**Kick-off: AC servo motor, 110 frame, 1.2 kW**

Our customer builds feed-axis units for a large machine-tool maker, who reopens their supply terms every year. They need a motor that drops into axes already in the field, and wearing parts that more than one supplier stocks. Plan for 20,000 motors a year.

**Duty**
- 4 N m continuous at 3000 rpm, 12 N m peak, 3600 rpm at most. No holding brake.
- Runs from the customer's 220 V three-phase drive: 5 A rated, 15 A peak.
- Feedback to that drive: 2500-line incremental encoder with index and commutation signals, 5 V.
- Side load of 600 N at the middle of the projecting shaft. Bearing life of 10,000 h at that load and 3000 rpm.
- 0 to 40 °C in use, down to −15 °C in storage. Coolant splash and swarf: IP65.

**Fit to the machine**
- Flange 110 mm square, pilot 95 h7 and 5 mm high, four M8 bolts on a 130 mm circle.
- Shaft 19 h6, ending 55 mm in front of the mounting face. Key 6 × 6 × 40, 2.5 mm from the tip, 21.5 mm over shaft and key. M6 thread 22 mm deep in the end.
- A pulley pushed fully home must not touch any stationary part.
- The M8 socket-head bolts go in from behind with a straight key.
- At most 155 mm long behind the mounting face, and 6.5 kg.
- Both cables plug in on one side. The other three sides stay within the flange's square.

**Service**
- The encoder can be changed with the motor still on its axis.

**Our shop**
We are a motor builder working in metal and plastics. Our press tools give one finished piece a stroke, and assembly is by hand at benches with simple fixtures.

**Design reasoning**

**What the ratings ask of the magnetics**

4 N m at 314 rad/s is 1.26 kW. The drive's current fixes the torque constant: 4 N m from 5 A needs at least 0.8 N m/A. Its voltage caps the back EMF, which must stay below 220 V at 3600 rpm.

I aim for 54 V per 1000 rpm between lines. That gives 194 V at 3600 rpm and √3 × 54 / 104.7 = 0.89 N m/A. Five amps then make 4.5 N m, which leaves about 0.5 N m for iron loss and friction. At the housing's 95 °C the magnets are about 8% weaker, and only 0.1 N m is left.

**Short end turns, to stay within 155 mm**

A distributed winding runs smoothly, but its crossing end turns stand about 22 mm out of the stack. Coils wound on single teeth stand out 9.5 mm. The distributed winding would add some 25 mm to a 140 mm motor and break the limit.

So I use twelve slots and eight poles, with 36 turns of 0.95 mm wire on each tooth. Four coils in series make a phase. At 5 A the wire carries 7 A/mm², and with 1.1 ohm between lines the cold copper loss is 3 × 5² × 0.55 = 41 W.

The stack is 112 sheets of 0.5 mm, 56 mm long, with a 62.5 mm bore. Rated torque needs a shear of 4 / (2π × 0.03075² × 0.056) = 12 kPa at the rotor surface.

**Staggered magnets against cogging**

Sixteen neodymium magnets, 3.5 mm thick, sit in two rows on an octagonal core. A 0.25 mm glass band brings the rotor to 61.5 mm and leaves 0.5 mm of air. Twelve slots and eight poles cog every 15°, so the rows are staggered by half of that, 7.5°. One sheet serves both rows: its poles lie 3.75° off the keyway, and half the stack is turned over.

At 3600 rpm a 12 g magnet pulls with about 50 N on 577 mm² of adhesive, under 0.1 MPa. The band is a second hold. Two brass rings with eight holes each are drilled out for balance.

**Aluminium round the stator**

Housing and shields weigh about 0.95 kg in aluminium. In grey iron they would add 1.6 kg and take my budget of 5.5 kg to about 7.1 kg, over the limit.

A die-cast housing loses on its fins. Drawn endwise over 78 mm at 1.5° a side, a 1.4 mm fin grows to 5.5 mm, more than the 5.1 mm pitch. An extrusion in 6063-T6 needs no draft. It is sawn, then bored and tapped.

Its section is a cross, 110 mm over the arms and 68 mm wide, round a 109 mm barrel. The mounting bolts stand at a radius of 65 mm, so a 13 mm head clears the barrel by 4 mm and the rear shield by 3 mm.

The stator is shrunk in with 0.15 mm, with the housing at 180 °C. Hoop stress is 0.15 / 100 × 70 GPa = 105 MPa. A cone-point M4 screw in a notch in the stack backs the fit: 12 N m at 50 mm puts 240 N on it.

**Carrying 600 N of belt pull**

The front bearing's centre lies 38.5 mm behind the load, and the bearings are 78 mm apart. The front one carries 600 × 116.5 / 78 = 896 N, the rear one 296 N.

A 6004 at the front, rated near 9.9 kN, would last about 7,500 h. A 62/22, rated near 12.9 kN, gives about 16,600 h. Its 22 mm journal also leaves a shoulder 1.2 mm high on the 19 mm shaft for the pulley, where the 20 mm journal of a 6204 would leave at most 0.5 mm. That shoulder stands 7 mm out, 2 mm clear of the pilot.

The front bearing is fixed by a circlip and a snap ring. A 6203 at the rear floats against a wave washer, so heat can lengthen the shaft. The shaft is C45, turned and ground. Bending at the circlip groove is about 21 MPa, or 105 MPa with a notch factor of 5, against a fatigue strength of about 200 MPa.

**Shields, cover and connector base**

These four are A380 die castings, which suits 20,000 a year and shapes full of ribs, bosses and pockets. Fits and sealing faces are machined, so the castings carry stock there, 0.5 mm on the faces. Spigots with 0.04 mm of play centre both shields, a small share of the air gap.

**An encoder that comes off on the machine**

A solid-shaft encoder on a flexible coupling adds about 20 mm and brings the motor to 160 mm. I buy a 48 mm hollow-shaft unit that sits directly on a 1:10 taper. A thin slit spring plate stops it turning but lets it follow run-out.

The taper has no key, so the hub can be set at any angle. Four cover screws give access, and an M5 thread in the hub jacks it off.

**Keeping coolant out and leads whole**

O-rings seal the three spigots, and a 22 × 35 × 7 lip seal runs on the shaft. Flat 2 mm nitrile gaskets seal the connector base and both sockets. Brass spacers stop the squeeze at 1.5 mm, so screws clamp metal and carry the earth.

Both sockets face up, 49 mm apart. The power leads rise through a silicone grommet and loop inside the base. The loop lets the socket lie beside the base while it is soldered. A shielded harness with a slack loop joins the encoder to its own socket.

**Sheets, insulation and small parts**

Stator and rotor sheets are stamped. The rotor sheet would fit in the stator's waste disc, but our tools give one piece a stroke, so it has its own strip. End insulators are moulded in PBT-GF30. Bearings, seal, O-rings, magnets, sockets and encoder are bought.

**Order of assembly**

1. Stack, insulate, wind and varnish the stator, then shrink it in. Give the spigot seats their last cut when it is cool, because the stator widens the housing.
2. Build and balance the rotor, fit it to the front shield, and guide it into the stator on a fixture.
3. Fit the rear shield, earth lug, connector base and power socket.
4. Fit the encoder. Direct current holds the rotor while the hub is turned to its index and locked.
5. Plug in the harness, close the cover and stick the hot-surface mark on it.

**Check against the brief**

- **Continuous and peak torque, 3600 rpm:** to be tested. Voltage and current agree on paper only if the losses stay under 0.1 N m when hot. They have to be worked out, and may call for more turns. Winding temperature and saturation at 15 A do not follow from these sums.
- **Encoder signals, no brake:** met, with 2500 lines, index and U, V, W at 5 V.
- **Side load and life:** met for bearing fatigue, 16,600 h at the front. Grease life is to be tested.
- **IP65:** to be tested. The narrowest seal is under the sockets, where flange and wall overlap by about 1.75 mm.
- **Mounting sizes, key, end thread:** met: flange 110 mm, pilot 95 h7, bolt circle 130 mm, shaft 19 h6 and 55 mm out, 21.5 mm over the key, M6 22 mm deep.
- **Pulley clearance:** met, 2 mm. A 45° chamfer over 1.2 mm in the pulley's bore rides over the shoulder's rim by the excess, and would touch the pilot from 3.2 mm.
- **Bolt access:** met, 3 mm at the tightest place.
- **Length:** met, 140 mm.
- **Mass:** 5.5 kg budgeted, to be weighed.
- **Cables on one side, others within 110 mm:** met.
- **Encoder change on the axis:** met for access. The M5 jacking screw bears only on the rim of the M4 hole in the shaft's end, so releasing the taper is to be tested. The new encoder must be aligned under direct current.
- **Wearing parts from stock:** met for the rear bearing and the lip seal. The 62/22 is a catalogue size but less widely stocked than a 6204. Second sources for it and for the encoder, which has bearings of its own, are to be confirmed.
- **Temperature range:** missed by the stator's fit at its present tolerance, which has to be closer. The rest is to be tested, for the reasons below.

Weak spots, all still open:

- **Stator fit when hot.** Tolerances allow 0.065 to 0.20 mm of interference. A housing at 95 °C loses about 0.08 mm, so the loosest pair then relies on the lock screw. The sheets' outside needs ±0.02 mm instead of ±0.05 mm, which keeps at least 0.095 mm cold and about 0.015 mm hot.
- **Stator fit when cold.** The tightest pair at −15 °C reaches about 167 MPa, close to the minimum yield of 6063-T6, and passes it at the 3 mm fin roots and the tapped holes. The closer band lowers the average to about 146 MPa; the peaks have to be worked out, and may need a stronger alloy.
- **Encoder heat.** The cover may reach 94 °C by estimate, and the encoder is rated to 105 °C. Inside, on the warm shaft, it runs hotter than the cover, so its margin isn't shown. If the heat run finds none, it needs a higher rating. A cover that hot burns the hand that reaches for its screws, so a hot-surface mark sits between them on the cover's rear face. It states a cooling time, which has to be measured in the heat run before release.
- **No temperature sensor.** Only the drive's current limit protects the winding. The PBT insulators and polyester wedges are the parts to watch in the heat run. That limit allows 15 A, nine times the rated copper loss, and a jammed axis could set the winding alight. Protection against that is missed, and the model has no part for it. How long the winding bears 15 A has to be worked out, and before release the customer's drive must be shown to trip within that time; if it can't, the winding needs a thermistor that stops the drive and, as neither socket has two contacts free, a power socket and cable with two more.

design.py (build123d, millimetres) builds the pieces and their assembly, and ends with product, the parts list, where each made piece names the folder of its shop programs. Its other words: bodies: what moves as one, the first standing still; joins: how the copies of a body hold; joints: a tree, each at 0 in the pose drawn; cables: drawn only; order: each copy with the way it comes from, and how far; show: about six seconds of the product at work; in_place: wound, tied or threaded where it sits; yearly: how many are made in a year; spec: the ratings, loads, sizes and flows of such a product; drives: what moves each axis; tolerances: datums, sizes and fits that matter, by piece. Part 1 of 2:

FILE: design.py
"""AC servo motor, 110 frame: 4 N m, 3000 rpm, 12 slots, 8 poles, 2500-line encoder, no brake.

Round pieces are built about their own Z, which points from the output end to the rear; their Y is up.
"""
from math import cos, radians, sin, tan

from build123d import *


# ---- mounting face and output end: the 110 frame's standard sizes
FRAME, FLANGE_T, FLANGE_R = 110, 12, 11
PILOT_D, PILOT_H = 95, 5  # h7
BOLT_PCD, BOLT_HOLE = 130, 9  # for M8
SHAFT_D, SHAFT_OUT, RELIEF = 19, 55, (1.5, 0.2)  # h6
ABUTMENT, SEAL_LEAD = 7, (0.3, 0.8)  # a hub seats on the square shoulder this far out, 2 clear of the pilot
KEY_W, KEY_L, KEY_BACK = 6, 40, 2.5
KEYWAY_W, KEYWAY_DEPTH = KEY_W - 0.03, 3.5  # P9
END_THREAD = (6, 22, 26)  # size, length of thread, depth drilled

# ---- common sizes
STOCK, WALL, BLEND, CHAMFER = 0.5, 3, 1.5, 0.5
DRAFT_OUT, DRAFT_IN = 1.5, 3
SNUG = 0.03  # the interference of inserts and plugs
PITCH = {3: 0.5, 4: 0.7, 5: 0.8, 6: 1}
CLEARANCE = {3: 3.4, 4: 4.5, 5: 5.5}

# ---- spigots and their O-rings
SEAT_D, SEAT_DEPTH, SEAT_LEAD = 101, 7.5, (0.4, 1)  # H7, with a lead-in for the O-ring
SPIGOT_L, SPIGOT_PLAY, SPIGOT_BORE = 7, 0.04, 95  # each shield is centred on a land of 3.5
CORD, GROOVE_W, GROOVE_DEPTH, GROOVE_AT = 1.5, 2, 1.2, 1
TIE_PCD, TIE_ANGLE, TIE_SINK_D = 112, 30, 9  # the M5 screws of both shields
TIE_SINK, TIE_THREAD = 5.5, (5, 12, 15)

# ---- front shield
RECESS_D, RECESS_FLOOR, HUB_D = 84, 1, 42
RIB_W, RIB_H, RIB_R = 5, 3, 1
SEAL = (22, 35, 7)  # DIN 3760: shaft, bore, width
SEAL_SUNK = 0.5
FRONT_BEARING = (22, 30.6, 50, 14)  # 62/22: bore, inner ring, outside, width
FRONT_BEARING_AT, WEB_BORE = RECESS_FLOOR + WALL, 32
FRONT_BOSS_D, FRONT_BOSS_END = 58, 21.5  # the lip behind the groove is over three times its depth
BORE_CLIP, BORE_CLIP_W = (51.2, 1.5, 1.6), 2.3  # snap ring SB 50: groove diameter, clip, groove width; radial width
SHAFT_CLIP = (21, 1.2, 1.3)  # DIN 471 22
INNER_RIB_W, INNER_RIB_H, INNER_RIBS = 3, 6, 8
POCKET_WALL, POCKET_R, BOLT_SEAT_D, TIE_BOSS_D = 2.4, 1.3, 14, 11

# ---- housing
HOUSING_L, BLOCK_W, BARREL_D, ROOT_D = 78, 68, 109, 106  # the underside mirrors the top
FIN_T, FIN_PITCH, DEEP_GAPS = 1.4, 5.1, 4  # gaps to each side of the middle fin
EDGE_PITCH, EDGE_GAPS, EDGE_DEPTH = 4.3, 3, 2.5
FLUTE_R, FLUTES, WALL_FLUTE_AT, WALL_FLUTE_PITCH, BARREL_FLUTE_STEP = 0.55, 4, 45.6, 1.8, 2.4
SHOULDER_D = 99  # the stator stops on it
LEAD_SLOT, LEAD_AT = (17, 5.5), 82.3
GROMMET_WALL, GROMMET_H, GROMMET_GRIP, GROMMET_LIP = 1, 6.2, 0.2, (11, 1.5, 0.8)
LOCK_SCREW_AT, EARTH_AT = 59, 73  # both inside the connector base's gasket
LABEL, LABEL_R, LABEL_AT = (32, 34, 0.2), 1.5, 30

# ---- rear shield
REAR_T, REAR_R, REAR_EDGE_R, REAR_BARREL_D, REAR_PAD_D, REAR_PAD_H = 5, 3, 0.8, 111, 10, 2
REAR_BEARING = (17, 24.4, 40, 12)  # 6203
REAR_BEARING_AT, PRELOAD_GAP = 83, 1.5
REAR_FLOOR, REAR_BOSS_D, REAR_HOLE = 1.5, 47, 18  # the hole clears the end of the journal
LEAD_NOTCH = (25, 2.5)  # in the tip of its spigot, under the lead slot
COVER_LAND, COVER_SEAT_D, COVER_SPIGOT_L, COVER_SEAT_DEPTH = 8, 65, 4.5, 5  # this spigot only seals
COVER_PCD, COVER_THREAD, EAR_D, EAR_T = 93, (4, 6.2, 7.5), 10, 3
BLIND_BOSS_D, BLIND_BOSS_H = 6.6, 2.7  # leaves 2.5 of air to the winding
PLATE_PCD, PLATE_THREAD, PLATE_WEB_W = 56, (3, 6.5, 8), 7

# ---- encoder cover, connector base, sockets, caps
COVER_D, COVER_L, COVER_R = 71, 42, 2
HOT_MARK = (44, 25, 0.2)  # on the cover's flat rear face, between its screws
TOWER_AT, TOWER_TOP = 119, 56
BASE_AT, BASE_W, BASE_R, BASE_H = 70, 35, 3.5, 18.5
BASE_WALL, BASE_BOSS_D, ROOM_DRAFT, WINDOW_W, WINDOW_R = 2.5, 7, 2.3, 15, 2.2
BASE_SCREWS, BASE_FLOOR = (10, 21), 3  # M3, inside the base
BASE_GASKET_W, BASE_GASKET_T, SOCKET_GASKET_W, SOCKET_GASKET_T = 36, 2, 35.4, 2
SOCKET_GASKET_BORE, GASKET_HOLE, SQUEEZE = 24, 4.4, 0.25
GASKET_RIM, GASKET_TAB = 3.5, 7.5  # the base's gasket is a narrow rim with a tab for each spacer, so that the screws can close it
SOCKET_W, SOCKET_R, SOCKET_T, SOCKET_PITCH = 33.5, 3, 2.3, 26
SOCKET_THREAD = (3, 7, 9)
SOCKET_D, SOCKET_H = 27.5, 17.5
COUPLING_D, COUPLING_L = 28, 9  # the thread for the plug's nut, under the cap
SOCKET_BORE, SOCKET_FLOOR, SOCKET_BACK_D, SOCKET_BACK, CUP_L, PIN_END = 24, 5, 20, 3, 4, 15
POWER_PIN_D, POWER_PIN_R, SIGNAL_PIN_D, SIGNAL_PIN_R, PIN_COLLAR = 3, 5.5, 1.5, (3.6, 7.6), (0.3, 1.5)
CAP_D, CAP_H, CAP_TOP, CAP_RIM_D, CAP_DISH = 31, 13.5, 1.5, 33.4, 0.3
CAP_GRIP = 0.4  # on the crests of that thread
TAB_REACH, TAB_W, TAB_ANGLE = 20.5, 13, -70
STRAP_T, STRAP_ANGLE, STRAP_BOW = 1, 118, 2.2
STRAP_W, EYE_D, EYE_T, RIM_NOTCH_D = 3, 7, 0.8, 6
TAIL_BOW = (19.5, 55)  # radius and angle: the tether is 42 long, and lifting the cap off takes 36
SPACER_D, SPACER_BORE = 4.5, 3.2  # in the gaskets' holes and the caps' eyes, so that each screw clamps metal and earths it

# ---- stator
STATOR_D, STATOR_BORE, SHRINK_FIT, SHRINK_BAND = 100, 62.5, 0.15, 0.05  # shrunk into an H7 bore; the sheets' outside is held to plus or minus the band
SHEET_T, SHEETS, STACK_AT = 0.5, 112, 22.5
SLOTS, TOOTH_W, SLOT_MOUTH, SLOT_OPENING, SLOT_BOTTOM, SLOT_R = 12, 8, 32.7, 3, 44, 0.8
NOTCH_DEPTH, CONE_TIP = 1.8, 1  # a vee of 90 degrees for the lock screw's cone point
PEG_PCD, PEG_HOLE, PEG_D, PEG_L, PEGS = 93, 2.1, 1.8, 2.5, 6
INSULATOR_D, INSULATOR_T, INSULATOR_H, FENCE_T, FENCE_W, FENCE_GAP = 97, 1.5, 9.5, 1.3, 14, 3.5
CROWN_H, CROWN_R, LINER_OVERHANG = 3.5, 1, 3  # the wire turns over a crown on each tooth, with 3 of creepage to the core
LINER_T, WEDGE_T, WEDGE_W, WEDGE_R = 0.25, 0.5, 7.6, 1
COIL_FROM, COIL_ROWS, ROW_PITCH, RIDGE_ANGLE = 33.5, 10, 1.02, 15  # 36 turns of 0.95 mm wire
NEEDLE_LANE, SEPARATOR_H, SEPARATOR_OVERHANG = 2.5, 11.2, 6  # the winding needle's way between two coils then takes the phase separator

# ---- rotor
POLES, STAGGER, CORE_AF, CORE_BORE, CORE_FIT, CORE_RIB = 8, 7.5, 54, 24, 0.04, 0.6
CORE_KEY_L, HUB_KEYWAY = 50, (6.1, 2.8)  # the keyway's width and depth
MAGNET_W, MAGNET_T, MAGNET_EDGE, BAND_T = 20.6, 3.5, 1.2, 0.25
COUNTER_HOLE = (2, 17.5)  # size and radius: in each sheet it offsets what the key leaves empty of the keyway
RING_D, RING_T, RING_HOLE, RING_PCD = 44, 3, 3, 34
COLLAR_D, BEARING_FIT, NECK_D = 27, 0.01, 13  # k5 journals
CENTRE_CHAMFER, CENTRE_ANGLE = 0.3, 60  # the seats of the tailstock's and the grinder's centres
TAPER_D, TAPER_AT, TAPER_L, TAPER, TAPER_THREAD = 9, 103, 12, 1 / 10, (4, 11, 13)

# ---- encoder
ENCODER_D, ENCODER_L, ENCODER_PAD, ENCODER_BASE, ENCODER_PCD, ENCODER_HUB_D = 48, 26, 1, 12, 40, 14
ENCODER_BOARD_AT, BOARD_T, BOARD_HOLE, ENCODER_SCREW_AT, HEADER = 16, 1.6, 2, 17, (18, 5, 6)
HUB_END = 21  # the hub ends well under the lid, out of the harness's reach
JACK_THREAD, HUB_SLOT = 5, 2  # the M4 screw passes through the thread that jacks the hub off; a pin spanner turns the hub by its slot
PLATE_T, PLATE_SIZE, PLATE_BORE, PLATE_SLOT, PLATE_PAD_W = 0.3, (63, 47), 16, 4, 12
ARM_AT, ARM_W, ARM_L, SLIT_W, PAD_NECK = (22.5, 14.5), 0.8, (10.5, 15), 1.2, 4

# ---- places that follow from the sizes
HALF = FRAME / 2
HOUSING_END = FLANGE_T + HOUSING_L
COVER_AT = HOUSING_END + COVER_LAND
STACK_L = SHEETS * SHEET_T
STACK_END = STACK_AT + STACK_L
FRONT_BEARING_END = FRONT_BEARING_AT + FRONT_BEARING[3]
REAR_BEARING_END = REAR_BEARING_AT + REAR_BEARING[3]
REAR_BOSS_END = REAR_BEARING_AT - HOUSING_END - CHAMFER
REAR_SEAT_FLOOR = REAR_BEARING_END + PRELOAD_GAP - HOUSING_END
COVER_SPIGOT_END = COVER_LAND + COVER_SPIGOT_L
PLATE_AT = HOUSING_END + COVER_SPIGOT_END
ENCODER_AT = PLATE_AT + PLATE_T
SHAFT_END = TAPER_AT + TAPER_L
SEAL_AT = SEAL_SUNK - PILOT_H
BASE_GAP, SOCKET_GAP = BASE_GASKET_T * (1 - SQUEEZE), SOCKET_GASKET_T * (1 - SQUEEZE)
BASE_FOOT = HALF + BASE_GAP
SLOT_ANGLE = 360 / SLOTS
STANDING = (Align.CENTER, Align.CENTER, Align.MIN)
KEY_AT = KEY_BACK + KEY_L / 2 - SHAFT_OUT


def polar(r, angle):
    return r * cos(radians(angle)), r * sin(radians(angle))


def turn(point, angle):
    c, s = polar(1, angle)
    return point[0] * c - point[1] * s, point[0] * s + point[1] * c


def lean(height, angle=DRAFT_IN):
    return height * tan(radians(angle))


def circle_of(d, count, start=0):
    return [polar(d / 2, start + 360 * k / count) for k in range(count)]


def corners_of(x, y):
    return [(x / 2, y / 2), (-x / 2, y / 2), (-x / 2, -y / 2), (x / 2, -y / 2)]


BOLTS = circle_of(BOLT_PCD, 4, 45)
TIES = circle_of(TIE_PCD, 4, TIE_ANGLE)
COVER_SCREWS = circle_of(COVER_PCD, 4, 45)
PLATE_SCREWS = circle_of(PLATE_PCD, 2)
ENCODER_SCREWS = circle_of(ENCODER_PCD, 2, 90)
SOCKET_SCREWS = corners_of(SOCKET_PITCH, SOCKET_PITCH)
POWER_PINS = circle_of(2 * POWER_PIN_R, 4)
SIGNAL_PINS = circle_of(2 * SIGNAL_PIN_R[0], 5, 90) + circle_of(2 * SIGNAL_PIN_R[1], 10)


def outline(corners, plane=Plane.XY):
    """A sketch through corners (u, v) or (u, v, radius)."""
    with BuildSketch(plane) as sketch:
        with BuildLine():
            Polyline(*[c[:2] for c in corners], close=True)
        make_face()
        for u, v, radius in (c for c in corners if len(c) == 3):
            fillet(sketch.vertices().sort_by_distance((u, v, 0))[0], radius)
    return sketch.sketch


def half_section(*corners):
    """A half section through (radius, z) corners, to be revolved about Z."""
    return outline(corners, Plane.XZ)


def tapped(size, thread, depth):
    """The room of a blind tapped hole that goes down from z = 0."""
    core = (size - PITCH[size]) / 2
    with BuildPart() as hole:
        revolve(half_section((0, 0), (size / 2, 0), (size / 2, -thread), (core, -thread), (core, -depth), (0, -depth - lean(core, 20))), Axis.Z)
    return hole.part


def spigot(seat_d, root, way, length=SPIGOT_L):
    """The turned contour of a spigot from its tip to its root; it points along way, +1 or -1."""
    r, tip = (seat_d - SPIGOT_PLAY) / 2, root + way * length
    return [(r - CHAMFER, tip), (r, tip - way * CHAMFER), (r, root)]


def ring_groove(seat_d, root, way):
    """The O-ring groove of that spigot: its bottom's radius and its two flanks."""
    return seat_d / 2 - GROOVE_DEPTH, *sorted((root + way * GROOVE_AT, root + way * (GROOVE_AT + GROOVE_W)))


def band(r0, r1, z0, z1):
    return half_section((r0, z0), (r1, z0), (r1, z1), (r0, z1))


# ======================================================================== front shield
FRONT_PILOT = [(PILOT_D / 2 - CHAMFER, -PILOT_H), (PILOT_D / 2, CHAMFER - PILOT_H), (PILOT_D / 2, 0)]
FRONT_SEAL_BORE = [(SEAL[1] / 2 + CHAMFER, -PILOT_H), (SEAL[1] / 2, 2 * CHAMFER - PILOT_H), (SEAL[1] / 2, SEAL_AT + SEAL[2])]
FRONT_BEARING_BORE = [(FRONT_BEARING[2] / 2 + CHAMFER, FRONT_BOSS_END), (FRONT_BEARING[2] / 2, FRONT_BOSS_END - CHAMFER), (FRONT_BEARING[2] / 2, FRONT_BEARING_AT)]


def front_recess():
    """The room between hub and pilot, with four ribs that blend into floor, hub and rim."""
    mouth = -PILOT_H - 2 * STOCK
    slope = lean(RECESS_FLOOR - mouth, 4.5)
    flank = [(RIB_W / 2 - 0.5, RECESS_FLOOR - RIB_H, RIB_R), (RIB_W / 2 + 0.1, RECESS_FLOOR + 1)]
    rib = flank + [(-c[0], *c[1:]) for c in flank[::-1]]
    with BuildPart() as room:
        revolve(half_section((HUB_D / 2, mouth), (RECESS_D / 2, mouth), (RECESS_D / 2 - slope, RECESS_FLOOR), (HUB_D / 2 + slope, RECESS_FLOOR)), Axis.Z)
        for angle in range(45, 360, 90):
            extrude(outline(rib, Plane.YZ.rotated((0, 0, angle))), amount=RECESS_D, dir=polar(1, angle), mode=Mode.SUBTRACT)
        fillet([e for e in room.edges().filter_by(GeomType.CIRCLE) + room.edges().filter_by(GeomType.LINE) if abs(e.center().Z - RECESS_FLOOR) < 0.01]
               + [e for e in room.edges() if e.geom_type not in (GeomType.LINE, GeomType.CIRCLE) or abs(e.center().Z - RECESS_FLOOR + RIB_H) < 0.01 and e.length < RIB_W], BLEND)
    return room.part


def front_casting():
    nose, back, spigot_end, boss_end = -PILOT_H - STOCK, FLANGE_T + STOCK, FLANGE_T + SPIGOT_L + STOCK, FRONT_BOSS_END + STOCK
    floor, web, deep = FRONT_BEARING_AT, WEB_BORE / 2 - STOCK, RECESS_FLOOR + PILOT_H
    seal_r, seal_end, bearing_r, rim = SEAL[1] / 2 - STOCK / 2, SEAL_AT + SEAL[2] - STOCK, FRONT_BEARING[2] / 2 - STOCK / 2, SEAT_D / 2 + STOCK
    with BuildPart() as shield:
        with BuildSketch(Plane.XY.offset(-STOCK)):
            RectangleRounded(FRAME, FRAME, FLANGE_R)
        extrude(amount=back + STOCK, taper=DRAFT_OUT)
        Cylinder(SEAT_D / 2 - 1, 4 * FLANGE_T, mode=Mode.SUBTRACT)
        revolve(half_section(
            (seal_r, nose), (seal_r - lean(deep, 4), seal_end, 0.8), (web + 0.2, seal_end), (web, floor - 1), (web + 0.2, floor + STOCK),
            (bearing_r - lean(boss_end - floor, 2.3), floor + STOCK, 0.8), (bearing_r, boss_end), (FRONT_BOSS_D / 2, boss_end),
            (FRONT_BOSS_D / 2 + lean(boss_end - floor), floor, BLEND), (SPIGOT_BORE / 2 - lean(spigot_end - floor), floor, BLEND), (SPIGOT_BORE / 2, spigot_end),
            (rim - 0.3, spigot_end), (rim, back), (rim, -STOCK), (PILOT_D / 2 + STOCK, -STOCK), (PILOT_D / 2 + STOCK - 0.2, nose)), Axis.Z)
        add(front_recess(), mode=Mode.SUBTRACT)
        with BuildSketch(Plane.XY.offset(floor - 1)):  # ribs inside
            with PolarLocations((SPIGOT_BORE + FRONT_BOSS_D) / 4, INNER_RIBS, 180 / INNER_RIBS):
                Rectangle((SPIGOT_BORE - FRONT_BOSS_D) / 2 + 2, INNER_RIB_W + 0.5)
        extrude(amount=INNER_RIB_H + 1, taper=DRAFT_IN + 1)
        with BuildSketch(Plane.XY.offset(back)):  # the corners are cored from behind
            Rectangle(FRAME - 2 * (POCKET_WALL + POCKET_R), FRAME - 2 * (POCKET_WALL + POCKET_R))
            Circle(rim + 0.2 + POCKET_R, mode=Mode.SUBTRACT)
            with Locations(*BOLTS):
                Circle(BOLT_SEAT_D / 2 + POCKET_R, mode=Mode.SUBTRACT)
            with Locations(*TIES):
                Circle(TIE_BOSS_D / 2 + POCKET_R, mode=Mode.SUBTRACT)
            offset(amount=POCKET_R)
        extrude(amount=floor + 1 - back, taper=DRAFT_IN + 0.5, mode=Mode.SUBTRACT)
        with BuildSketch(Plane.XY.offset(back)):  # cored bolt holes
            with Locations(*BOLTS):
                Circle(BOLT_HOLE / 2 - STOCK / 2)
        extrude(amount=-back - STOCK, taper=DRAFT_IN, mode=Mode.SUBTRACT)
        with BuildSketch(Plane.XY.offset(-STOCK)):  # cored screw sinks
            with Locations(*TIES):
                Circle(TIE_SINK_D / 2 - STOCK / 2)
        extrude(amount=TIE_SINK, taper=DRAFT_IN + 2, mode=Mode.SUBTRACT)
    return shield.part


def make_front_shield():
    face = spigot(SEAT_D, FLANGE_T, 1)
    groove_r, *flanks = ring_groove(SEAT_D, FLANGE_T, 1)
    seal_end, inner = FRONT_SEAL_BORE[-1][1], SPIGOT_BORE / 2 - 2
    with BuildPart() as shield:
        add(front_casting())
        revolve(half_section((0, -PILOT_H), *FRONT_PILOT, (FRAME, 0), (FRAME, -FLANGE_T), (0, -FLANGE_T)), Axis.Z, mode=Mode.SUBTRACT)
        revolve(half_section((inner, face[0][1]), *face, (FRAME, FLANGE_T), (FRAME, 2 * FLANGE_T), (inner, 2 * FLANGE_T)), Axis.Z, mode=Mode.SUBTRACT)
        revolve(band(groove_r, HALF, *flanks), Axis.Z, mode=Mode.SUBTRACT)
        revolve(half_section((0, -PILOT_H), *FRONT_SEAL_BORE, (WEB_BORE / 2, seal_end), (WEB_BORE / 2, FRONT_BEARING_AT), *FRONT_BEARING_BORE[::-1],
                             (inner, FRONT_BOSS_END), (inner, 2 * FLANGE_T), (0, 2 * FLANGE_T)), Axis.Z, mode=Mode.SUBTRACT)
        revolve(band(0, BORE_CLIP[0] / 2, FRONT_BEARING_END, FRONT_BEARING_END + BORE_CLIP[2]), Axis.Z, mode=Mode.SUBTRACT)
        with Locations(*BOLTS):
            Hole(BOLT_HOLE / 2)
        with Locations(*[Location(at, (180, 0, 0)) for at in TIES]):
            CounterBoreHole(CLEARANCE[5] / 2, TIE_SINK_D / 2, TIE_SINK)
    return shield.part


# ======================================================================== housing
def seat(d, mouth, way, depth=SEAT_DEPTH):
    """The turned contour of a spigot's seat, from its mouth inward along way."""
    return [(d / 2 + SEAT_LEAD[0], mouth), (d / 2, mouth + way * SEAT_LEAD[1]), (d / 2, mouth + way * depth)]


HOUSING_FRONT_BORE = [*seat(SEAT_D, 0, 1), (STATOR_D / 2 + 0.3, SEAT_DEPTH), (STATOR_D / 2, SEAT_DEPTH + 1), (STATOR_D / 2, STACK_END - FLANGE_T), (SHOULDER_D / 2, STACK_END - FLANGE_T)]
HOUSING_REAR_BORE = seat(SEAT_D, HOUSING_L, -1)
BASE_HOLES = [(y, BASE_AT + x - FLANGE_T) for x, y in corners_of(*BASE_SCREWS)]


def housing_profile():
    """The extruded section, without its bore."""
    with BuildSketch() as deep_gaps:
        with Locations(*[(0, side * (k + 0.5) * FIN_PITCH) for k in range(DEEP_GAPS) for side in (1, -1)]):
            Rectangle(2 * FRAME, FIN_PITCH - FIN_T)
        Circle(ROOT_D / 2, mode=Mode.SUBTRACT)
        fillet([v for v in deep_gaps.vertices() if abs(v.X) < HALF], 0.5)
    with BuildSketch() as profile:
        RectangleRounded(FRAME, BLOCK_W, 0.5)
        RectangleRounded(BLOCK_W, FRAME, 0.5)
        Circle(BARREL_D / 2)
        fillet([v for v in profile.vertices() if abs(Vector(v).length - BARREL_D / 2) < 0.01], 1)
        add(deep_gaps.sketch, mode=Mode.SUBTRACT)
        for side in (1, -1):
            with Locations(*[(side * (HALF + EDGE_DEPTH), up * (DEEP_GAPS * FIN_PITCH + (k + 0.5) * EDGE_PITCH)) for k in range(EDGE_GAPS) for up in (1, -1)]):
                SlotOverall(4 * EDGE_DEPTH, EDGE_PITCH - FIN_T, mode=Mode.SUBTRACT)
            with Locations(*[(side * BLOCK_W / 2, up * (WALL_FLUTE_AT + k * WALL_FLUTE_PITCH)) for k in range(FLUTES) for up in (1, -1)]):
                Circle(FLUTE_R, mode=Mode.SUBTRACT)
        for k in range(FLUTES):
            with PolarLocations(BARREL_D / 2, 4, 45 + (k - (FLUTES - 1) / 2) * BARREL_FLUTE_STEP):
                Circle(FLUTE_R, mode=Mode.SUBTRACT)
        fillet([v for v in profile.vertices() if abs(abs(v.X) - HALF) < 0.01 and abs(v.Y) < BLOCK_W / 2 - 1], 0.4)
    return profile.sketch


def make_housing():
    top = Plane((0, HALF, 0), x_dir=(-1, 0, 0), z_dir=(0, 1, 0))
    with BuildPart() as housing:
        extrude(housing_profile(), amount=HOUSING_L, dir=(0, 0, 1))
        revolve(half_section((0, 0), *HOUSING_FRONT_BORE, (SHOULDER_D / 2, HOUSING_L - SEAT_DEPTH), *HOUSING_REAR_BORE[::-1], (0, HOUSING_L)), Axis.Z, mode=Mode.SUBTRACT)
        with Locations(*[Location(at, (180, 0, 0)) for at in TIES], *[(*at, HOUSING_L) for at in TIES]):
            add(tapped(*TIE_THREAD), mode=Mode.SUBTRACT)
        with BuildSketch(top):  # lead slot and tapped holes, all under the connector base
            with Locations((0, LEAD_AT - FLANGE_T)):
                SlotOverall(*LEAD_SLOT)
            with Locations(*BASE_HOLES):
                Circle(3 / 2)
            with Locations((0, LOCK_SCREW_AT - FLANGE_T), (0, EARTH_AT - FLANGE_T)):
                Circle(4 / 2)
        extrude(amount=-HALF / 2, mode=Mode.SUBTRACT)
    return housing.part


# ======================================================================== rear shield
REAR_BEARING_BORE = [(REAR_BEARING[2] / 2 + CHAMFER, REAR_BOSS_END), (REAR_BEARING[2] / 2, REAR_BOSS_END + CHAMFER), (REAR_BEARING[2] / 2, REAR_SEAT_FLOOR)]
REAR_HUB_END = REAR_SEAT_FLOOR + WALL


def ear(grow):
    """One of the cover's four ears, along X."""
    root, tip, half = COVER_SEAT_D / 2 + 0.6, (COVER_PCD + EAR_D) / 2 + grow, EAR_D / 2 + grow
    return outline([(root, -half - 2.5), (tip, 0.7 - half, half - 0.4), (tip, half - 0.7, half - 0.4), (root, half + 2.5)])


def rear_casting():
    spigot_end, boss_end, land, ring_end = -SPIGOT_L - STOCK, REAR_BOSS_END - STOCK, COVER_LAND + STOCK, COVER_SPIGOT_END + STOCK
    rim, bearing_r, ring_r, floor = SEAT_D / 2 + STOCK, REAR_BEARING[2] / 2 - STOCK / 2, COVER_SEAT_D / 2, REAR_SEAT_FLOOR - STOCK
    with BuildPart() as shield:
        with BuildSketch(Plane.XY.offset(-STOCK)) as plate:
            Circle(REAR_BARREL_D / 2)
            Rectangle(FRAME - 10, FRAME - 10, mode=Mode.INTERSECT)
            RectangleRounded(FRAME, BLOCK_W + 1, REAR_R)
            RectangleRounded(BLOCK_W + 1, FRAME, REAR_R)
            fillet([v for v in plate.vertices() if abs(Vector(v).length - REAR_BARREL_D / 2) < 0.01], REAR_R)
        extrude(amount=REAR_T + STOCK, taper=DRAFT_OUT + 1)
        fillet(shield.faces().sort_by(Axis.Z)[-1].edges(), REAR_EDGE_R)
        Cylinder(SEAT_D / 2 - 1, 4 * REAR_T, mode=Mode.SUBTRACT)
        revolve(half_section(
            (REAR_HOLE / 2 - STOCK, floor), (bearing_r - lean(floor - boss_end, 2.6), floor, 0.8), (bearing_r, boss_end), (REAR_BOSS_D / 2, boss_end),
            (REAR_BOSS_D / 2 + lean(REAR_FLOOR - boss_end, 4), REAR_FLOOR, BLEND), (SPIGOT_BORE / 2 - lean(REAR_FLOOR - spigot_end, 4), REAR_FLOOR, BLEND),
            (SPIGOT_BORE / 2, spigot_end), (rim - 0.3, spigot_end), (rim, -STOCK), (rim, REAR_T), (COVER_D / 2 + 0.3, REAR_T, 1), (COVER_D / 2, land),
            (ring_r + STOCK, land, 0.6), (ring_r + STOCK - 0.2, ring_end), (ring_r - WALL, ring_end), (ring_r - WALL - lean(ring_end - REAR_T, 4), REAR_T, 1),
            (REAR_BOSS_D / 2 + 0.4, REAR_T, 1), (REAR_BOSS_D / 2, REAR_HUB_END, 1), (REAR_HOLE / 2 - STOCK / 4, REAR_HUB_END)), Axis.Z)
        with BuildSketch(Plane.XY.offset(LEAD_NOTCH[1] - SPIGOT_L)):  # lets the grommet and the leads pass
            with Locations((0, SEAT_D / 2 - WALL)):
                Rectangle(LEAD_NOTCH[0], 4 * WALL)
        extrude(amount=-LEAD_NOTCH[1] - 2 * STOCK, taper=-10, mode=Mode.SUBTRACT)
        with BuildSketch(Plane.XY.offset(REAR_T - 1)):  # pads under the tie screws
            with Locations(*TIES):
                Circle(REAR_PAD_D / 2 + 0.2)
        extrude(amount=REAR_PAD_H + 1, taper=DRAFT_IN + 1)
        with BuildSketch(Plane.XY.offset(REAR_T - 1)):  # pads under the cover's ears
            with PolarLocations(0, 4, 45):
                add(ear(0.3))
        extrude(amount=land - REAR_T + 1, taper=DRAFT_IN + 1)
        with BuildSketch(Plane.XY.offset(REAR_FLOOR + 1)):  # bosses that keep those holes blind
            with Locations(*COVER_SCREWS):
                Circle(BLIND_BOSS_D / 2)
        extrude(amount=-BLIND_BOSS_H - 1, taper=DRAFT_IN + 1)
        with BuildSketch(Plane.XY.offset(REAR_T - 1)):  # bosses for the spring plate
            with Locations(*PLATE_SCREWS):
                Circle(4)
        extrude(amount=ring_end - REAR_T + 1, taper=DRAFT_IN + 0.5)
        with BuildSketch(Plane.XY.offset(REAR_T - 1)):  # webs that tie those bosses to the hub
            with PolarLocations(REAR_BOSS_D / 2 + 1, len(PLATE_SCREWS)):
                Rectangle(2 * WALL, PLATE_WEB_W)
        extrude(amount=REAR_HUB_END - REAR_T + 1, taper=DRAFT_IN + 0.5)
    return shield.part


def make_rear_shield():
    front, back = spigot(SEAT_D, 0, -1), spigot(COVER_SEAT_D, COVER_LAND, 1, COVER_SPIGOT_L)
    inner, far = SPIGOT_BORE / 2 - 8, 2 * COVER_LAND
    with BuildPart() as shield:
        add(rear_casting())
        revolve(half_section((inner, -SPIGOT_L), *front, (FRAME, 0), (FRAME, -far), (inner, -far)), Axis.Z, mode=Mode.SUBTRACT)
        revolve(half_section((0, COVER_SPIGOT_END), *back, (FRAME, COVER_LAND), (FRAME, far), (0, far)), Axis.Z, mode=Mode.SUBTRACT)
        for groove_r, *flanks in (ring_groove(SEAT_D, 0, -1), ring_groove(COVER_SEAT_D, COVER_LAND, 1)):
            revolve(band(groove_r, HALF, *flanks), Axis.Z, mode=Mode.SUBTRACT)
        revolve(half_section((0, -far), (inner, -far), (inner, REAR_BOSS_END), *REAR_BEARING_BORE, (REAR_HOLE / 2, REAR_SEAT_FLOOR), (REAR_HOLE / 2, far), (0, far)), Axis.Z, mode=Mode.SUBTRACT)
        with Locations(*TIES):
            Hole(CLEARANCE[5] / 2)
        with Locations(*[(*at, COVER_LAND) for at in COVER_SCREWS]):
            add(tapped(*COVER_THREAD), mode=Mode.SUBTRACT)
        with Locations(*[(*at, COVER_SPIGOT_END) for at in PLATE_SCREWS]):
            add(tapped(*PLATE_THREAD), mode=Mode.SUBTRACT)
    return shield.part


# ======================================================================== encoder cover and connector base
COVER_BORE = seat(COVER_SEAT_D, 0, 1, COVER_SEAT_DEPTH)
TOWER = Plane((0, TOWER_TOP, TOWER_AT - COVER_AT), x_dir=(0, 0, 1), z_dir=(0, 1, 0))


def socket_room(top, depth):
    """The room under a socket, between four corner bosses; it narrows downward from the plane top."""
    with BuildPart() as room:
        with BuildSketch(top) as mouth:
            Rectangle(BASE_W - 2 * BASE_WALL, BASE_W - 2 * BASE_WALL)
            with GridLocations(SOCKET_PITCH + BASE_BOSS_D, SOCKET_PITCH + BASE_BOSS_D, 2, 2):
                RectangleRounded(2 * BASE_BOSS_D, 2 * BASE_BOSS_D, BASE_BOSS_D / 2, mode=Mode.SUBTRACT)
            fillet([v for v in mouth.vertices() if max(abs(v.X), abs(v.Y)) > BASE_W / 2 - BASE_WALL - 0.01], 1.8)
        extrude(amount=-depth, taper=ROOM_DRAFT)
        fillet(room.faces().sort_by(Axis(top.origin, top.z_dir))[0].edges(), 0.6)
    return room.part


def cover_room():
    r, end = COVER_SEAT_D / 2 - STOCK / 2, COVER_L - BASE_WALL
    with BuildPart() as room:
        revolve(half_section((0, -STOCK), (r, -STOCK), (r - lean(end, DRAFT_OUT), end, BLEND), (0, end)), Axis.Z)
    return room.part


def tower_room():
    return socket_room(TOWER.offset(STOCK), TOWER_TOP - COVER_SEAT_D / 2 + 7)


def cover_casting():
    tower_h = TOWER_TOP - COVER_SEAT_D / 2 + 5
    with BuildPart() as cover:
        revolve(half_section((0, -STOCK), (COVER_D / 2, -STOCK), (COVER_D / 2 - lean(COVER_L, 1), COVER_L, COVER_R), (0, COVER_L)), Axis.Z)
        with BuildSketch(Plane.XY.offset(-STOCK)):  # ears
            with PolarLocations(0, 4, 45):
                add(ear(0))
        extrude(amount=EAR_T + STOCK, taper=DRAFT_IN)
        with BuildSketch(TOWER.offset(STOCK)):
            RectangleRounded(BASE_W, BASE_W, BASE_R)
        extrude(amount=-tower_h, taper=-1)
        fillet([e for e in cover.edges(Select.NEW) if e.center().Y < TOWER_TOP - 1], 0.5)
        add(cover_room(), mode=Mode.SUBTRACT)
        add(tower_room(), mode=Mode.SUBTRACT)
    return cover.part


def make_encoder_cover():
    with BuildPart() as cover:
        add(cover_casting())
        revolve(half_section((0, -1), (FRAME, -1), (FRAME, 0), *COVER_BORE, (0, COVER_SEAT_DEPTH)), Axis.Z, mode=Mode.SUBTRACT)
        split(bisect_by=TOWER, keep=Keep.BOTTOM)
        with Locations(*COVER_SCREWS):
            Hole(CLEARANCE[4] / 2)
        with Locations(*[TOWER.location * Pos(*at) for at in SOCKET_SCREWS]):
            add(tapped(*SOCKET_THREAD), mode=Mode.SUBTRACT)
    return cover.part


def base_casting():
    with BuildPart() as base:
        with BuildSketch(Plane.XY.offset(BASE_H + STOCK)):
            RectangleRounded(BASE_W, BASE_W, BASE_R)
        extrude(amount=-BASE_H - 2 * STOCK, taper=-1.2)
        add(socket_room(Plane.XY.offset(BASE_H + STOCK), BASE_H + STOCK - BASE_FLOOR), mode=Mode.SUBTRACT)
        with BuildSketch(Plane.XY.offset(BASE_H + STOCK)):  # window for the earth lug and the leads, which rise along a flush wall
            RectangleRounded(BASE_W - 2 * BASE_WALL, WINDOW_W, WINDOW_R)
        extrude(amount=-BASE_H - 2 * STOCK, taper=ROOM_DRAFT, mode=Mode.SUBTRACT)
    return base.part


def make_connector_base():
    with BuildPart() as base:
        add(base_casting())
        split(bisect_by=Plane.XY, keep=Keep.TOP)
        split(bisect_by=Plane.XY.offset(BASE_H), keep=Keep.BOTTOM)
        with Locations(*corners_of(*BASE_SCREWS)):
            Hole(CLEARANCE[3] / 2)
        with Locations(*[(*at, BASE_H) for at in SOCKET_SCREWS]):
            add(tapped(*SOCKET_THREAD), mode=Mode.SUBTRACT)
    return base.part


def rounded_corners(x, y, radius):
    return [(*at, radius) for at in corners_of(x, y)]


def gasket_window():
    """The inside of the base gasket's rim, round its four tabs."""
    rim, half = BASE_GASKET_W / 2 - GASKET_RIM, GASKET_TAB / 2
    x, tip = BASE_SCREWS[0] / 2, BASE_SCREWS[1] / 2 - half
    quarter = [(rim, rim, 1.5), (x + half, rim, 1), (x + half, tip, 3.5), (x - half, tip, 3.5), (x - half, rim, 1)]
    return [(sx * u, sy * v, r) for sx, sy in corners_of(2, 2) for u, v, r in quarter[::round(sx * sy)]]


BASE_GASKET_WINDOW = gasket_window()


def make_base_gasket():
    with BuildPart() as gasket:
        with BuildSketch():
            RectangleRounded(BASE_GASKET_W, BASE_GASKET_W, BASE_R)
            add(outline(BASE_GASKET_WINDOW), mode=Mode.SUBTRACT)
            with Locations(*corners_of(*BASE_SCREWS)):
                Circle(GASKET_HOLE / 2, mode=Mode.SUBTRACT)
        extrude(amount=BASE_GASKET_T)
    return gasket.part


def make_socket_gasket():
    with BuildPart() as gasket:
        with BuildSketch():
            RectangleRounded(SOCKET_GASKET_W, SOCKET_GASKET_W, BASE_R)
            Circle(SOCKET_GASKET_BORE / 2, mode=Mode.SUBTRACT)
            with Locations(*SOCKET_SCREWS):
                Circle(GASKET_HOLE / 2, mode=Mode.SUBTRACT)
        extrude(amount=SOCKET_GASKET_T)
    return gasket.part


def make_lead_grommet():
    """Lines the lead slot, from the housing's top down; its lip keeps it from dropping in, the base's gasket from rising."""
    length, width = (size + GROMMET_GRIP for size in LEAD_SLOT)
    with BuildPart() as grommet:
        with BuildSketch():
            SlotOverall(length, width, rotation=90)
            SlotOverall(length - 2 * GROMMET_WALL, width - 2 * GROMMET_WALL, rotation=90, mode=Mode.SUBTRACT)
        extrude(amount=-GROMMET_H)
        with BuildSketch():
            with Locations(((GROMMET_WALL - GROMMET_LIP[1] - width) / 2, 0)):
                RectangleRounded(GROMMET_WALL + GROMMET_LIP[1], GROMMET_LIP[0], 0.5)
        extrude(amount=GROMMET_LIP[2])
    return grommet.part


def make_label(size=LABEL):
    with BuildPart() as label:
        with BuildSketch():
            RectangleRounded(*size[:2], LABEL_R)
        extrude(amount=size[2])
    return label.part


EYE_AT, CAP_TURN = SOCKET_SCREWS[0], STRAP_ANGLE - 90


def strap_line(offset):
    """Foot, belly and head of the tether as (radius, z), offset from its middle."""
    r, top = CAP_RIM_D / 2 - STRAP_T / 2 + offset, SOCKET_H + CAP_TOP / 3
    return (r, EYE_T), (r + STRAP_BOW, top * 0.6), (r, top)


def make_dust_cap():
    """Its origin lies on the socket's flange, and its tether hangs on Y."""
    top, rim, eye = SOCKET_H + CAP_TOP, CAP_RIM_D / 2, turn(EYE_AT, -CAP_TURN)
    mouth, bore = top - CAP_H, (COUPLING_D - CAP_GRIP) / 2
    inner, outer = strap_line(-STRAP_T / 2), strap_line(STRAP_T / 2)
    foot = (0, rim - STRAP_T / 2)
    with BuildPart() as cap:
        revolve(half_section((0, top - CAP_DISH), (bore - 1, top - CAP_DISH), (bore, top), (rim, top, 0.5), (rim, SOCKET_H), (CAP_D / 2, SOCKET_H), (CAP_D / 2 - 0.15, mouth), (bore + CHAMFER, mouth),
                             (bore, mouth + 1), (bore - 0.1, SOCKET_H), (0, SOCKET_H)), Axis.Z)
        tab = [(rim - 2, -TAB_W / 2), (TAB_REACH, -TAB_W / 5, 2), (TAB_REACH, TAB_W / 5, 2), (rim - 2, TAB_W / 2)]
        extrude(outline(tab, Plane.XY.rotated((0, 0, TAB_ANGLE - CAP_TURN)).offset(SOCKET_H)), amount=CAP_TOP, dir=(0, 0, 1))
        with BuildSketch(Plane.XY.offset(SOCKET_H)):  # lets the tether's screw pass
            with Locations(eye):
                Circle(RIM_NOTCH_D / 2)
        extrude(amount=CAP_TOP, mode=Mode.SUBTRACT)
        with BuildSketch(Plane.YZ):  # tether
            with BuildLine():
                ThreePointArc(*inner)
                ThreePointArc(*outer)
                Line(inner[0], outer[0])
                Line(inner[2], outer[2])
            make_face()
        extrude(amount=STRAP_W / 2, both=True)
        with BuildSketch():  # its tail lies in a bow behind the socket and ends in the eye
            SlotArc(Edge.make_three_point_arc(foot, polar(*TAIL_BOW), eye), STRAP_W)
            with Locations(foot):
                Circle(STRAP_W / 2 + 0.3)
            with Locations(eye):
                Circle(EYE_D / 2)
                Circle(SPACER_D / 2, mode=Mode.SUBTRACT)
        extrude(amount=EYE_T)
    return cap.part


# ======================================================================== stator
def slot_wall(inset=0):
    """Half of a slot's wall, with the slot along X: its lip, the two corners on the tooth, and the middle of its bottom."""
    half, flank, mouth, bottom = SLOT_ANGLE / 2, TOOTH_W / 2 + inset, SLOT_MOUTH + inset, SLOT_BOTTOM - inset
    return [(mouth, SLOT_OPENING / 2), (mouth, lean(mouth, half) - flank / cos(radians(half))), turn((bottom, -flank), half), (bottom / cos(radians(half)), 0)]


def mirrored(half):
    return half + [(c[0], -c[1], *c[2:]) for c in half[-2::-1]]


def slot_corners():
    lip, *wall = slot_wall()
    return mirrored([(STATOR_BORE / 2 - 1.5, SLOT_OPENING / 2), lip, *[(*c, SLOT_R) for c in wall]])


def slotted_ring(outside, bore):
    with BuildSketch() as ring:
        Circle(outside / 2)
        Circle(bore / 2, mode=Mode.SUBTRACT)
        with PolarLocations(0, SLOTS, SLOT_ANGLE / 2):
            add(outline(slot_corners()), mode=Mode.SUBTRACT)
    return ring.sketch


NOTCH_ROOT = STATOR_D / 2 - NOTCH_DEPTH
NOTCH = [(0, NOTCH_ROOT, 0.4), *[(side * 2 * NOTCH_DEPTH, NOTCH_ROOT + 2 * NOTCH_DEPTH, 0.4) for side in (1, -1)]]


def make_stator_lamination():
    with BuildPart() as sheet:
        with BuildSketch():
            add(slotted_ring(STATOR_D + SHRINK_FIT, STATOR_BORE))
            add(outline(NOTCH), mode=Mode.SUBTRACT)
            with PolarLocations(PEG_PCD / 2, PEGS):
                Circle(PEG_HOLE / 2, mode=Mode.SUBTRACT)
        extrude(amount=SHEET_T)
    return sheet.part


CROWN_SPAN = (STATOR_BORE / 2 + FENCE_T / 2, SLOT_BOTTOM + FENCE_T / 2)  # from fence to fence


def crown_cores():
    """The crowns are cored from below."""
    with BuildSketch() as cores:
        with PolarLocations(sum(CROWN_SPAN) / 2, SLOTS):
            RectangleRounded(CROWN_SPAN[1] - CROWN_SPAN[0] - 2 * INSULATOR_T, TOOTH_W - 2 * INSULATOR_T, 0.8)
    return cores.sketch


def make_end_insulator():
    bore = STATOR_BORE + 0.3
    with BuildPart() as insulator:
        extrude(slotted_ring(INSULATOR_D, bore), amount=INSULATOR_T, dir=(0, 0, 1))
        crown = [(-TOOTH_W / 2, INSULATOR_T), (TOOTH_W / 2, INSULATOR_T), (TOOTH_W / 2, CROWN_H, CROWN_R), (-TOOTH_W / 2, CROWN_H, CROWN_R)]
        for angle in range(0, 360, 360 // SLOTS):
            extrude(outline(crown, Plane.YZ.rotated((0, 0, angle)).offset(CROWN_SPAN[0])), amount=CROWN_SPAN[1] - CROWN_SPAN[0], dir=polar(1, angle))
        extrude(crown_cores(), amount=CROWN_H - INSULATOR_T, taper=2, mode=Mode.SUBTRACT)
        with BuildSketch(Plane.XY.offset(INSULATOR_T)):  # fences that keep each coil on its tooth
            with PolarLocations(SLOT_BOTTOM + FENCE_T / 2 + 0.1, SLOTS):
                with GridLocations(0, (FENCE_W + FENCE_GAP) / 2, 1, 2):
                    Rectangle(FENCE_T, (FENCE_W - FENCE_GAP) / 2)
            with PolarLocations((bore + FENCE_T) / 2 + 0.05, SLOTS):
                Rectangle(FENCE_T, TOOTH_W - 0.4)
        extrude(amount=INSULATOR_H - INSULATOR_T, taper=1)
        with BuildSketch():
            with PolarLocations(PEG_PCD / 2, PEGS):
                Circle(PEG_D / 2)
        extrude(amount=-PEG_L, taper=1)
    return insulator.part


LINER_L, SEPARATOR_L = STACK_L + 2 * LINER_OVERHANG, STACK_L + 2 * SEPARATOR_OVERHANG


def make_slot_liner():
    outer, inner = ([wall[0], *[(*c, r) for c in wall[1:]]] for wall, r in ((slot_wall(), SLOT_R), (slot_wall(LINER_T), SLOT_R - LINER_T)))
    with BuildPart() as liner:
        extrude(outline(mirrored(outer) + mirrored(inner)[::-1]), amount=LINER_L, dir=(0, 0, 1))
    return liner.part


def make_slot_wedge():
    with BuildPart() as wedge:
        with BuildSketch():
            RectangleRounded(WEDGE_W, LINER_L, WEDGE_R)
        extrude(amount=WEDGE_T)
    return wedge.part


def make_phase_separator():
    """A channel in the slot on X: its back stands on the wedge, and each leg covers one coil."""
    back = SLOT_MOUTH + LINER_T + WEDGE_T
    outer, inner = ([(back + SEPARATOR_H, NEEDLE_LANE / 2 - inset), (back + inset, NEEDLE_LANE / 2 - inset, 0.6 - inset)] for inset in (0, LINER_T))
    half = outer[::-1] + inner
    with BuildPart() as separator:
        extrude(outline(half + [(c[0], -c[1], *c[2:]) for c in half[::-1]]), amount=SEPARATOR_L, dir=(0, 0, 1))
    return separator.part


def coil_build(r):
    """How thick a coil is wound at radius r."""
    return lean(r, SLOT_ANGLE / 2) - NEEDLE_LANE / 2 / cos(radians(SLOT_ANGLE / 2)) - TOOTH_W / 2 - LINER_T


def make_coil():
    """Needle wound round the tooth on X, row by row; its origin is the middle of the stack. The turns are one body"""
    width, length, corner = TOOTH_W + 2 * LINER_T, STACK_L + 2 * CROWN_H, CROWN_H - LINER_OVERHANG
    with BuildPart() as coil:
        for row in range(COIL_ROWS):
            r = COIL_FROM + row * ROW_PITCH
            with BuildSketch(Plane.YZ.offset(r)):
                RectangleRounded(width + 2 * coil_build(r), length + 2 * coil_build(r), coil_build(r) + corner)
            extrude(amount=ROW_PITCH / 2, taper=-RIDGE_ANGLE)
            extrude(coil.faces().sort_by(Axis.X)[-1], amount=ROW_PITCH / 2, taper=RIDGE_ANGLE)
        with BuildSketch(Plane.YZ):
            RectangleRounded(width, length, corner)
        extrude(amount=STATOR_D, mode=Mode.SUBTRACT)
        chamfer(coil.faces().sort_by(Axis.X)[-1].inner_wires()[0].edges(), 0.45)
    return coil.part


# ======================================================================== rotor
SHAFT_FRONT = [(SHAFT_D / 2 - 1, -SHAFT_OUT), (SHAFT_D / 2, 1 - SHAFT_OUT), (SHAFT_D / 2, -ABUTMENT), (FRONT_BEARING[0] / 2 - SEAL_LEAD[0], -ABUTMENT),
               ((FRONT_BEARING[0] + BEARING_FIT) / 2, SEAL_LEAD[1] - ABUTMENT), ((FRONT_BEARING[0] + BEARING_FIT) / 2, FRONT_BEARING_END), (COLLAR_D / 2, FRONT_BEARING_END)]
SHAFT_REAR = [((TAPER_D - TAPER * TAPER_L) / 2 - 0.3, SHAFT_END), ((TAPER_D - TAPER * (TAPER_L - 0.3)) / 2, SHAFT_END - 0.3), (TAPER_D / 2, TAPER_AT), (TAPER_D / 2, TAPER_AT - 1),
              (NECK_D / 2, TAPER_AT - 3), (NECK_D / 2, REAR_BEARING_END + 1), (REAR_BEARING[0] / 2 - CHAMFER, REAR_BEARING_END + 1),
              ((REAR_BEARING[0] + BEARING_FIT) / 2, REAR_BEARING_END), ((REAR_BEARING[0] + BEARING_FIT) / 2, REAR_BEARING_AT), (CORE_BORE / 2 - CHAMFER, REAR_BEARING_AT),
              ((CORE_BORE + CORE_FIT) / 2, REAR_BEARING_AT - 1.5), ((CORE_BORE + CORE_FIT) / 2, STACK_AT - RING_T), (COLLAR_D / 2, STACK_AT - RING_T)]
SHAFT_GROOVES = [(SHAFT_D / 2 - RELIEF[1], -ABUTMENT - RELIEF[0], -ABUTMENT), (SHAFT_CLIP[0] / 2, FRONT_BEARING_AT - SHAFT_CLIP[2], FRONT_BEARING_AT)]  # relief, circlip
KEYWAYS = [(SHAFT_D / 2 - KEYWAY_DEPTH, KEY_AT, KEY_L), (CORE_BORE / 2 - KEYWAY_DEPTH, STACK_AT + STACK_L / 2, CORE_KEY_L)]  # floor, middle, length


def make_shaft():
    with BuildPart() as shaft:
        revolve(half_section((0, -SHAFT_OUT), *SHAFT_FRONT, *SHAFT_REAR[::-1], (0, SHAFT_END)), Axis.Z)
        for bottom, *flanks in SHAFT_GROOVES:
            revolve(band(bottom, COLLAR_D, *flanks), Axis.Z, mode=Mode.SUBTRACT)
        for floor, middle, length in KEYWAYS:
            with BuildSketch(Plane.YZ.offset(floor)):
                with Locations((0, middle)):
                    SlotOverall(length, KEYWAY_W, rotation=90)
            extrude(amount=KEY_W, mode=Mode.SUBTRACT)
        for end, thread in ((Location((0, 0, -SHAFT_OUT), (180, 0, 0)), END_THREAD), (Location((0, 0, SHAFT_END)), TAPER_THREAD)):
            with Locations(end):
                add(tapped(*thread), mode=Mode.SUBTRACT)
                mouth = thread[0] / 2 + CENTRE_CHAMFER
                Cone(0, mouth, lean(mouth, 90 - CENTRE_ANGLE / 2), align=(Align.CENTER, Align.CENTER, Align.MAX), mode=Mode.SUBTRACT)
    return shaft.part

def core_corners():
    """An octagon with a rib on each corner, which places the magnets; the poles lie half the stagger off the keyway."""
    flat, side = CORE_AF / 2, MAGNET_W / 2 + 0.05
    pole = [(flat + CORE_RIB, -side, 0.25), (flat, -side), (flat, side), (flat + CORE_RIB, side, 0.25)]
    return [(*turn(c, STAGGER / 2 + k * 360 / POLES), *c[2:]) for k in range(POLES) for c in pole]


CORE_KEYWAY = [(CORE_BORE / 2 + x, y, r) for x, y, r in rounded_corners(2 * HUB_KEYWAY[1], HUB_KEYWAY[0], 0.25)]


def make_rotor_lamination():
    with BuildPart() as sheet:
        with BuildSketch():
            add(outline(core_corners()))
            Circle(CORE_BORE / 2, mode=Mode.SUBTRACT)
            add(outline(CORE_KEYWAY), mode=Mode.SUBTRACT)
            with Locations((-COUNTER_HOLE[1], 0)):
                Circle(COUNTER_HOLE[0] / 2, mode=Mode.SUBTRACT)
        extrude(amount=SHEET_T)
    return sheet.part


def make_balance_ring():
    with BuildPart() as ring:
        with BuildSketch():
            Circle(RING_D / 2)
            Circle(CORE_BORE / 2, mode=Mode.SUBTRACT)
            with PolarLocations(RING_PCD / 2, POLES):  # drilled out to 6.5 at most on the heavy side: 29 g mm a ring
                Circle(RING_HOLE / 2, mode=Mode.SUBTRACT)
        extrude(amount=RING_T)
    return ring.part


def make_magnet():
    flat, side = CORE_AF / 2, MAGNET_W / 2
    with BuildPart() as magnet:
        with BuildSketch():
            with BuildLine():
                Polyline((flat + MAGNET_EDGE, -side), (flat, -side), (flat, side), (flat + MAGNET_EDGE, side))
                ThreePointArc((flat + MAGNET_EDGE, side), (flat + MAGNET_T, 0), (flat + MAGNET_EDGE, -side))
            make_face()
        extrude(amount=STACK_L / 2, dir=(0, 0, 1))
    return magnet.part


def make_magnet_band():
    with BuildPart() as wrap:
        revolve(band(CORE_AF / 2 + MAGNET_T, CORE_AF / 2 + MAGNET_T + BAND_T, 0, STACK_L), Axis.Z)
    return wrap.part


def make_key(length):
    with BuildPart() as key:
        with BuildSketch(Plane.YZ):
            SlotOverall(length, KEY_W, rotation=90)
        extrude(amount=KEY_W)
        chamfer(key.edges().group_by(Axis.X)[0] + key.edges().group_by(Axis.X)[-1], 0.3)
    return key.part


# ======================================================================== encoder
def plate_side(k):
    """Half of the plate's side k (0 faces X, 1 faces Y) as (outward, along, radius), from the pad's tip to the arm's root."""
    tip, arm, neck = PLATE_SIZE[k] / 2, ARM_AT[k] + ARM_W / 2, PAD_NECK / 2
    return [(tip, PLATE_PAD_W / 2, 3), (arm + SLIT_W, PLATE_PAD_W / 2, 1), (arm + SLIT_W, neck, 0.5), (arm, neck, 0.5)]


PLATE_QUARTER = [*plate_side(0), (ARM_AT[0] + ARM_W / 2, ARM_AT[1] + ARM_W / 2, 1), *[(y, x, r) for x, y, r in plate_side(1)[::-1]]]
PLATE_CORNERS = [(sx * x, sy * y, r) for sx, sy in corners_of(2, 2) for x, y, r in PLATE_QUARTER[::round(sx * sy)]]
PLATE_SLITS = [[turn((ARM_AT[k % 2] - (ARM_W + SLIT_W) / 2, end * (ARM_L[k % 2] + (PAD_NECK - SLIT_W) / 2)), 90 * k) for end in (1, -1)] for k in range(4)]


def make_spring_plate():
    """Each pad hangs on two thin arms. Those of the shield give along X and those of the encoder along Y; none lets it turn."""
    with BuildPart() as plate:
        with BuildSketch():
            add(outline(PLATE_CORNERS))
            Circle(PLATE_BORE / 2, mode=Mode.SUBTRACT)
            for start, end in PLATE_SLITS:
                SlotCenterPoint((Vector(start) + Vector(end)) / 2, end, SLIT_W, mode=Mode.SUBTRACT)
            with Locations(*PLATE_SCREWS):  # for the last trim of the encoder's angle
                SlotCenterToCenter(PLATE_SLOT, CLEARANCE[3], rotation=90, mode=Mode.SUBTRACT)
            with Locations(*ENCODER_SCREWS):
                Circle(CLEARANCE[3] / 2, mode=Mode.SUBTRACT)
        extrude(amount=PLATE_T)
    return plate.part


BOARD_POSTS = circle_of(ENCODER_PCD, 3, 90)


def make_encoder_body():
    with BuildPart() as body:
        revolve(band(ENCODER_HUB_D / 2 + 0.04, ENCODER_D / 2, ENCODER_PAD, ENCODER_BASE), Axis.Z)
        with BuildSketch():
            with Locations(*ENCODER_SCREWS):
                Circle(3.5)
        extrude(amount=ENCODER_PAD)
        revolve(band(ENCODER_D / 2 - 2, ENCODER_D / 2 - 1 + SNUG / 2, ENCODER_BASE, ENCODER_BOARD_AT - 1), Axis.Z)  # rim for the lid
        with Locations(*[(*at, ENCODER_BASE) for at in BOARD_POSTS]):
            Cylinder(1.8, ENCODER_BOARD_AT - ENCODER_BASE, align=STANDING)
            Cylinder((BOARD_HOLE + SNUG) / 2, ENCODER_BOARD_AT + BOARD_T - ENCODER_BASE, align=STANDING)
        with Locations(*[Location(at, (180, 0, 0)) for at in ENCODER_SCREWS]):
            add(tapped(*PLATE_THREAD), mode=Mode.SUBTRACT)
    return body.part


HUB_FLOOR = SHAFT_END - ENCODER_AT + 1


def make_encoder_hub():
    """The hollow shaft with its code disc."""
    r, disc = ENCODER_HUB_D / 2, ENCODER_BASE + 1.5
    cone = [((TAPER_D - TAPER * (ENCODER_AT + z - TAPER_AT)) / 2, z) for z in (HUB_FLOOR, ENCODER_PAD + 0.3)]
    with BuildPart() as hub:
        revolve(half_section((cone[1][0] + 0.3, ENCODER_PAD), (r, ENCODER_PAD), (r, disc), (18, disc), (18, disc + 1), (r, disc + 1), (r, HUB_END), (4, HUB_END),
                             (4, ENCODER_SCREW_AT), (JACK_THREAD / 2, ENCODER_SCREW_AT), (JACK_THREAD / 2, HUB_FLOOR), *cone), Axis.Z)
        with Locations((0, 0, HUB_END)):
            Box(ENCODER_D, HUB_SLOT, 2 * HUB_SLOT, mode=Mode.SUBTRACT)
    return hub.part


HEADER_AT, PLUG_L = (0, 15), 9


def make_encoder_board():
    with BuildPart() as board:
        revolve(band(ENCODER_HUB_D / 2 + 1, ENCODER_D / 2 - 1.2, ENCODER_BOARD_AT, ENCODER_BOARD_AT + BOARD_T), Axis.Z)
        with Locations(*BOARD_POSTS):
            Hole(BOARD_HOLE / 2)
        with BuildSketch(Plane.XY.offset(ENCODER_BOARD_AT + BOARD_T)):  # two line drivers and the signal chip
            with PolarLocations(14, 3, 180, 270):
                Rectangle(6, 10)
        extrude(amount=1.6)
        with Locations((*HEADER_AT, ENCODER_BOARD_AT + BOARD_T)):  # keyed header, open to the rear
            Box(*HEADER, align=STANDING)
            with Locations((0, 0, 1)):
                Box(HEADER[0] - 2, HEADER[1] - 2, HEADER[2], align=STANDING, mode=Mode.SUBTRACT)
                with Locations((HEADER[0] / 4, -2, 0)):
                    Box(1.6, 2, HEADER[2], align=STANDING, mode=Mode.SUBTRACT)
    return board.part


def make_encoder_lid():
    r, hole = ENCODER_D / 2, ENCODER_HUB_D / 2 + 0.5
    with BuildPart() as lid:
        revolve(half_section((r, ENCODER_BASE), (r, ENCODER_L, 1), (hole, ENCODER_L), (hole, ENCODER_L - 1), (r - 1, ENCODER_L - 1), (r - 1, ENCODER_BASE)), Axis.Z)
        with Locations((*HEADER_AT, ENCODER_L)):
            Box(HEADER[0] + 1, HEADER[1] + 1, 4, mode=Mode.SUBTRACT)
    return lid.part


def make_encoder_plug():
    """Its origin is the middle of its nose; the wires leave through its back, along Z."""
    nose = HEADER[2] - 1
    with BuildPart() as plug:
        Box(HEADER[0] - 2 + SNUG, HEADER[1] - 2, nose, align=STANDING)
        with Locations((0, 0, nose)):
            Box(HEADER[0] - 1, HEADER[1], PLUG_L - nose, align=STANDING)
        with Locations((HEADER[0] / 4, -1.5, 0)):
            Box(1.4, 1.6, nose, align=STANDING)
    return plug.part


# ======================================================================== other bought parts
def raceway(bore, outside):
    """The radius that a bearing's balls run on, and their own."""
    return (bore + outside) / 4, (outside - bore) * 0.145
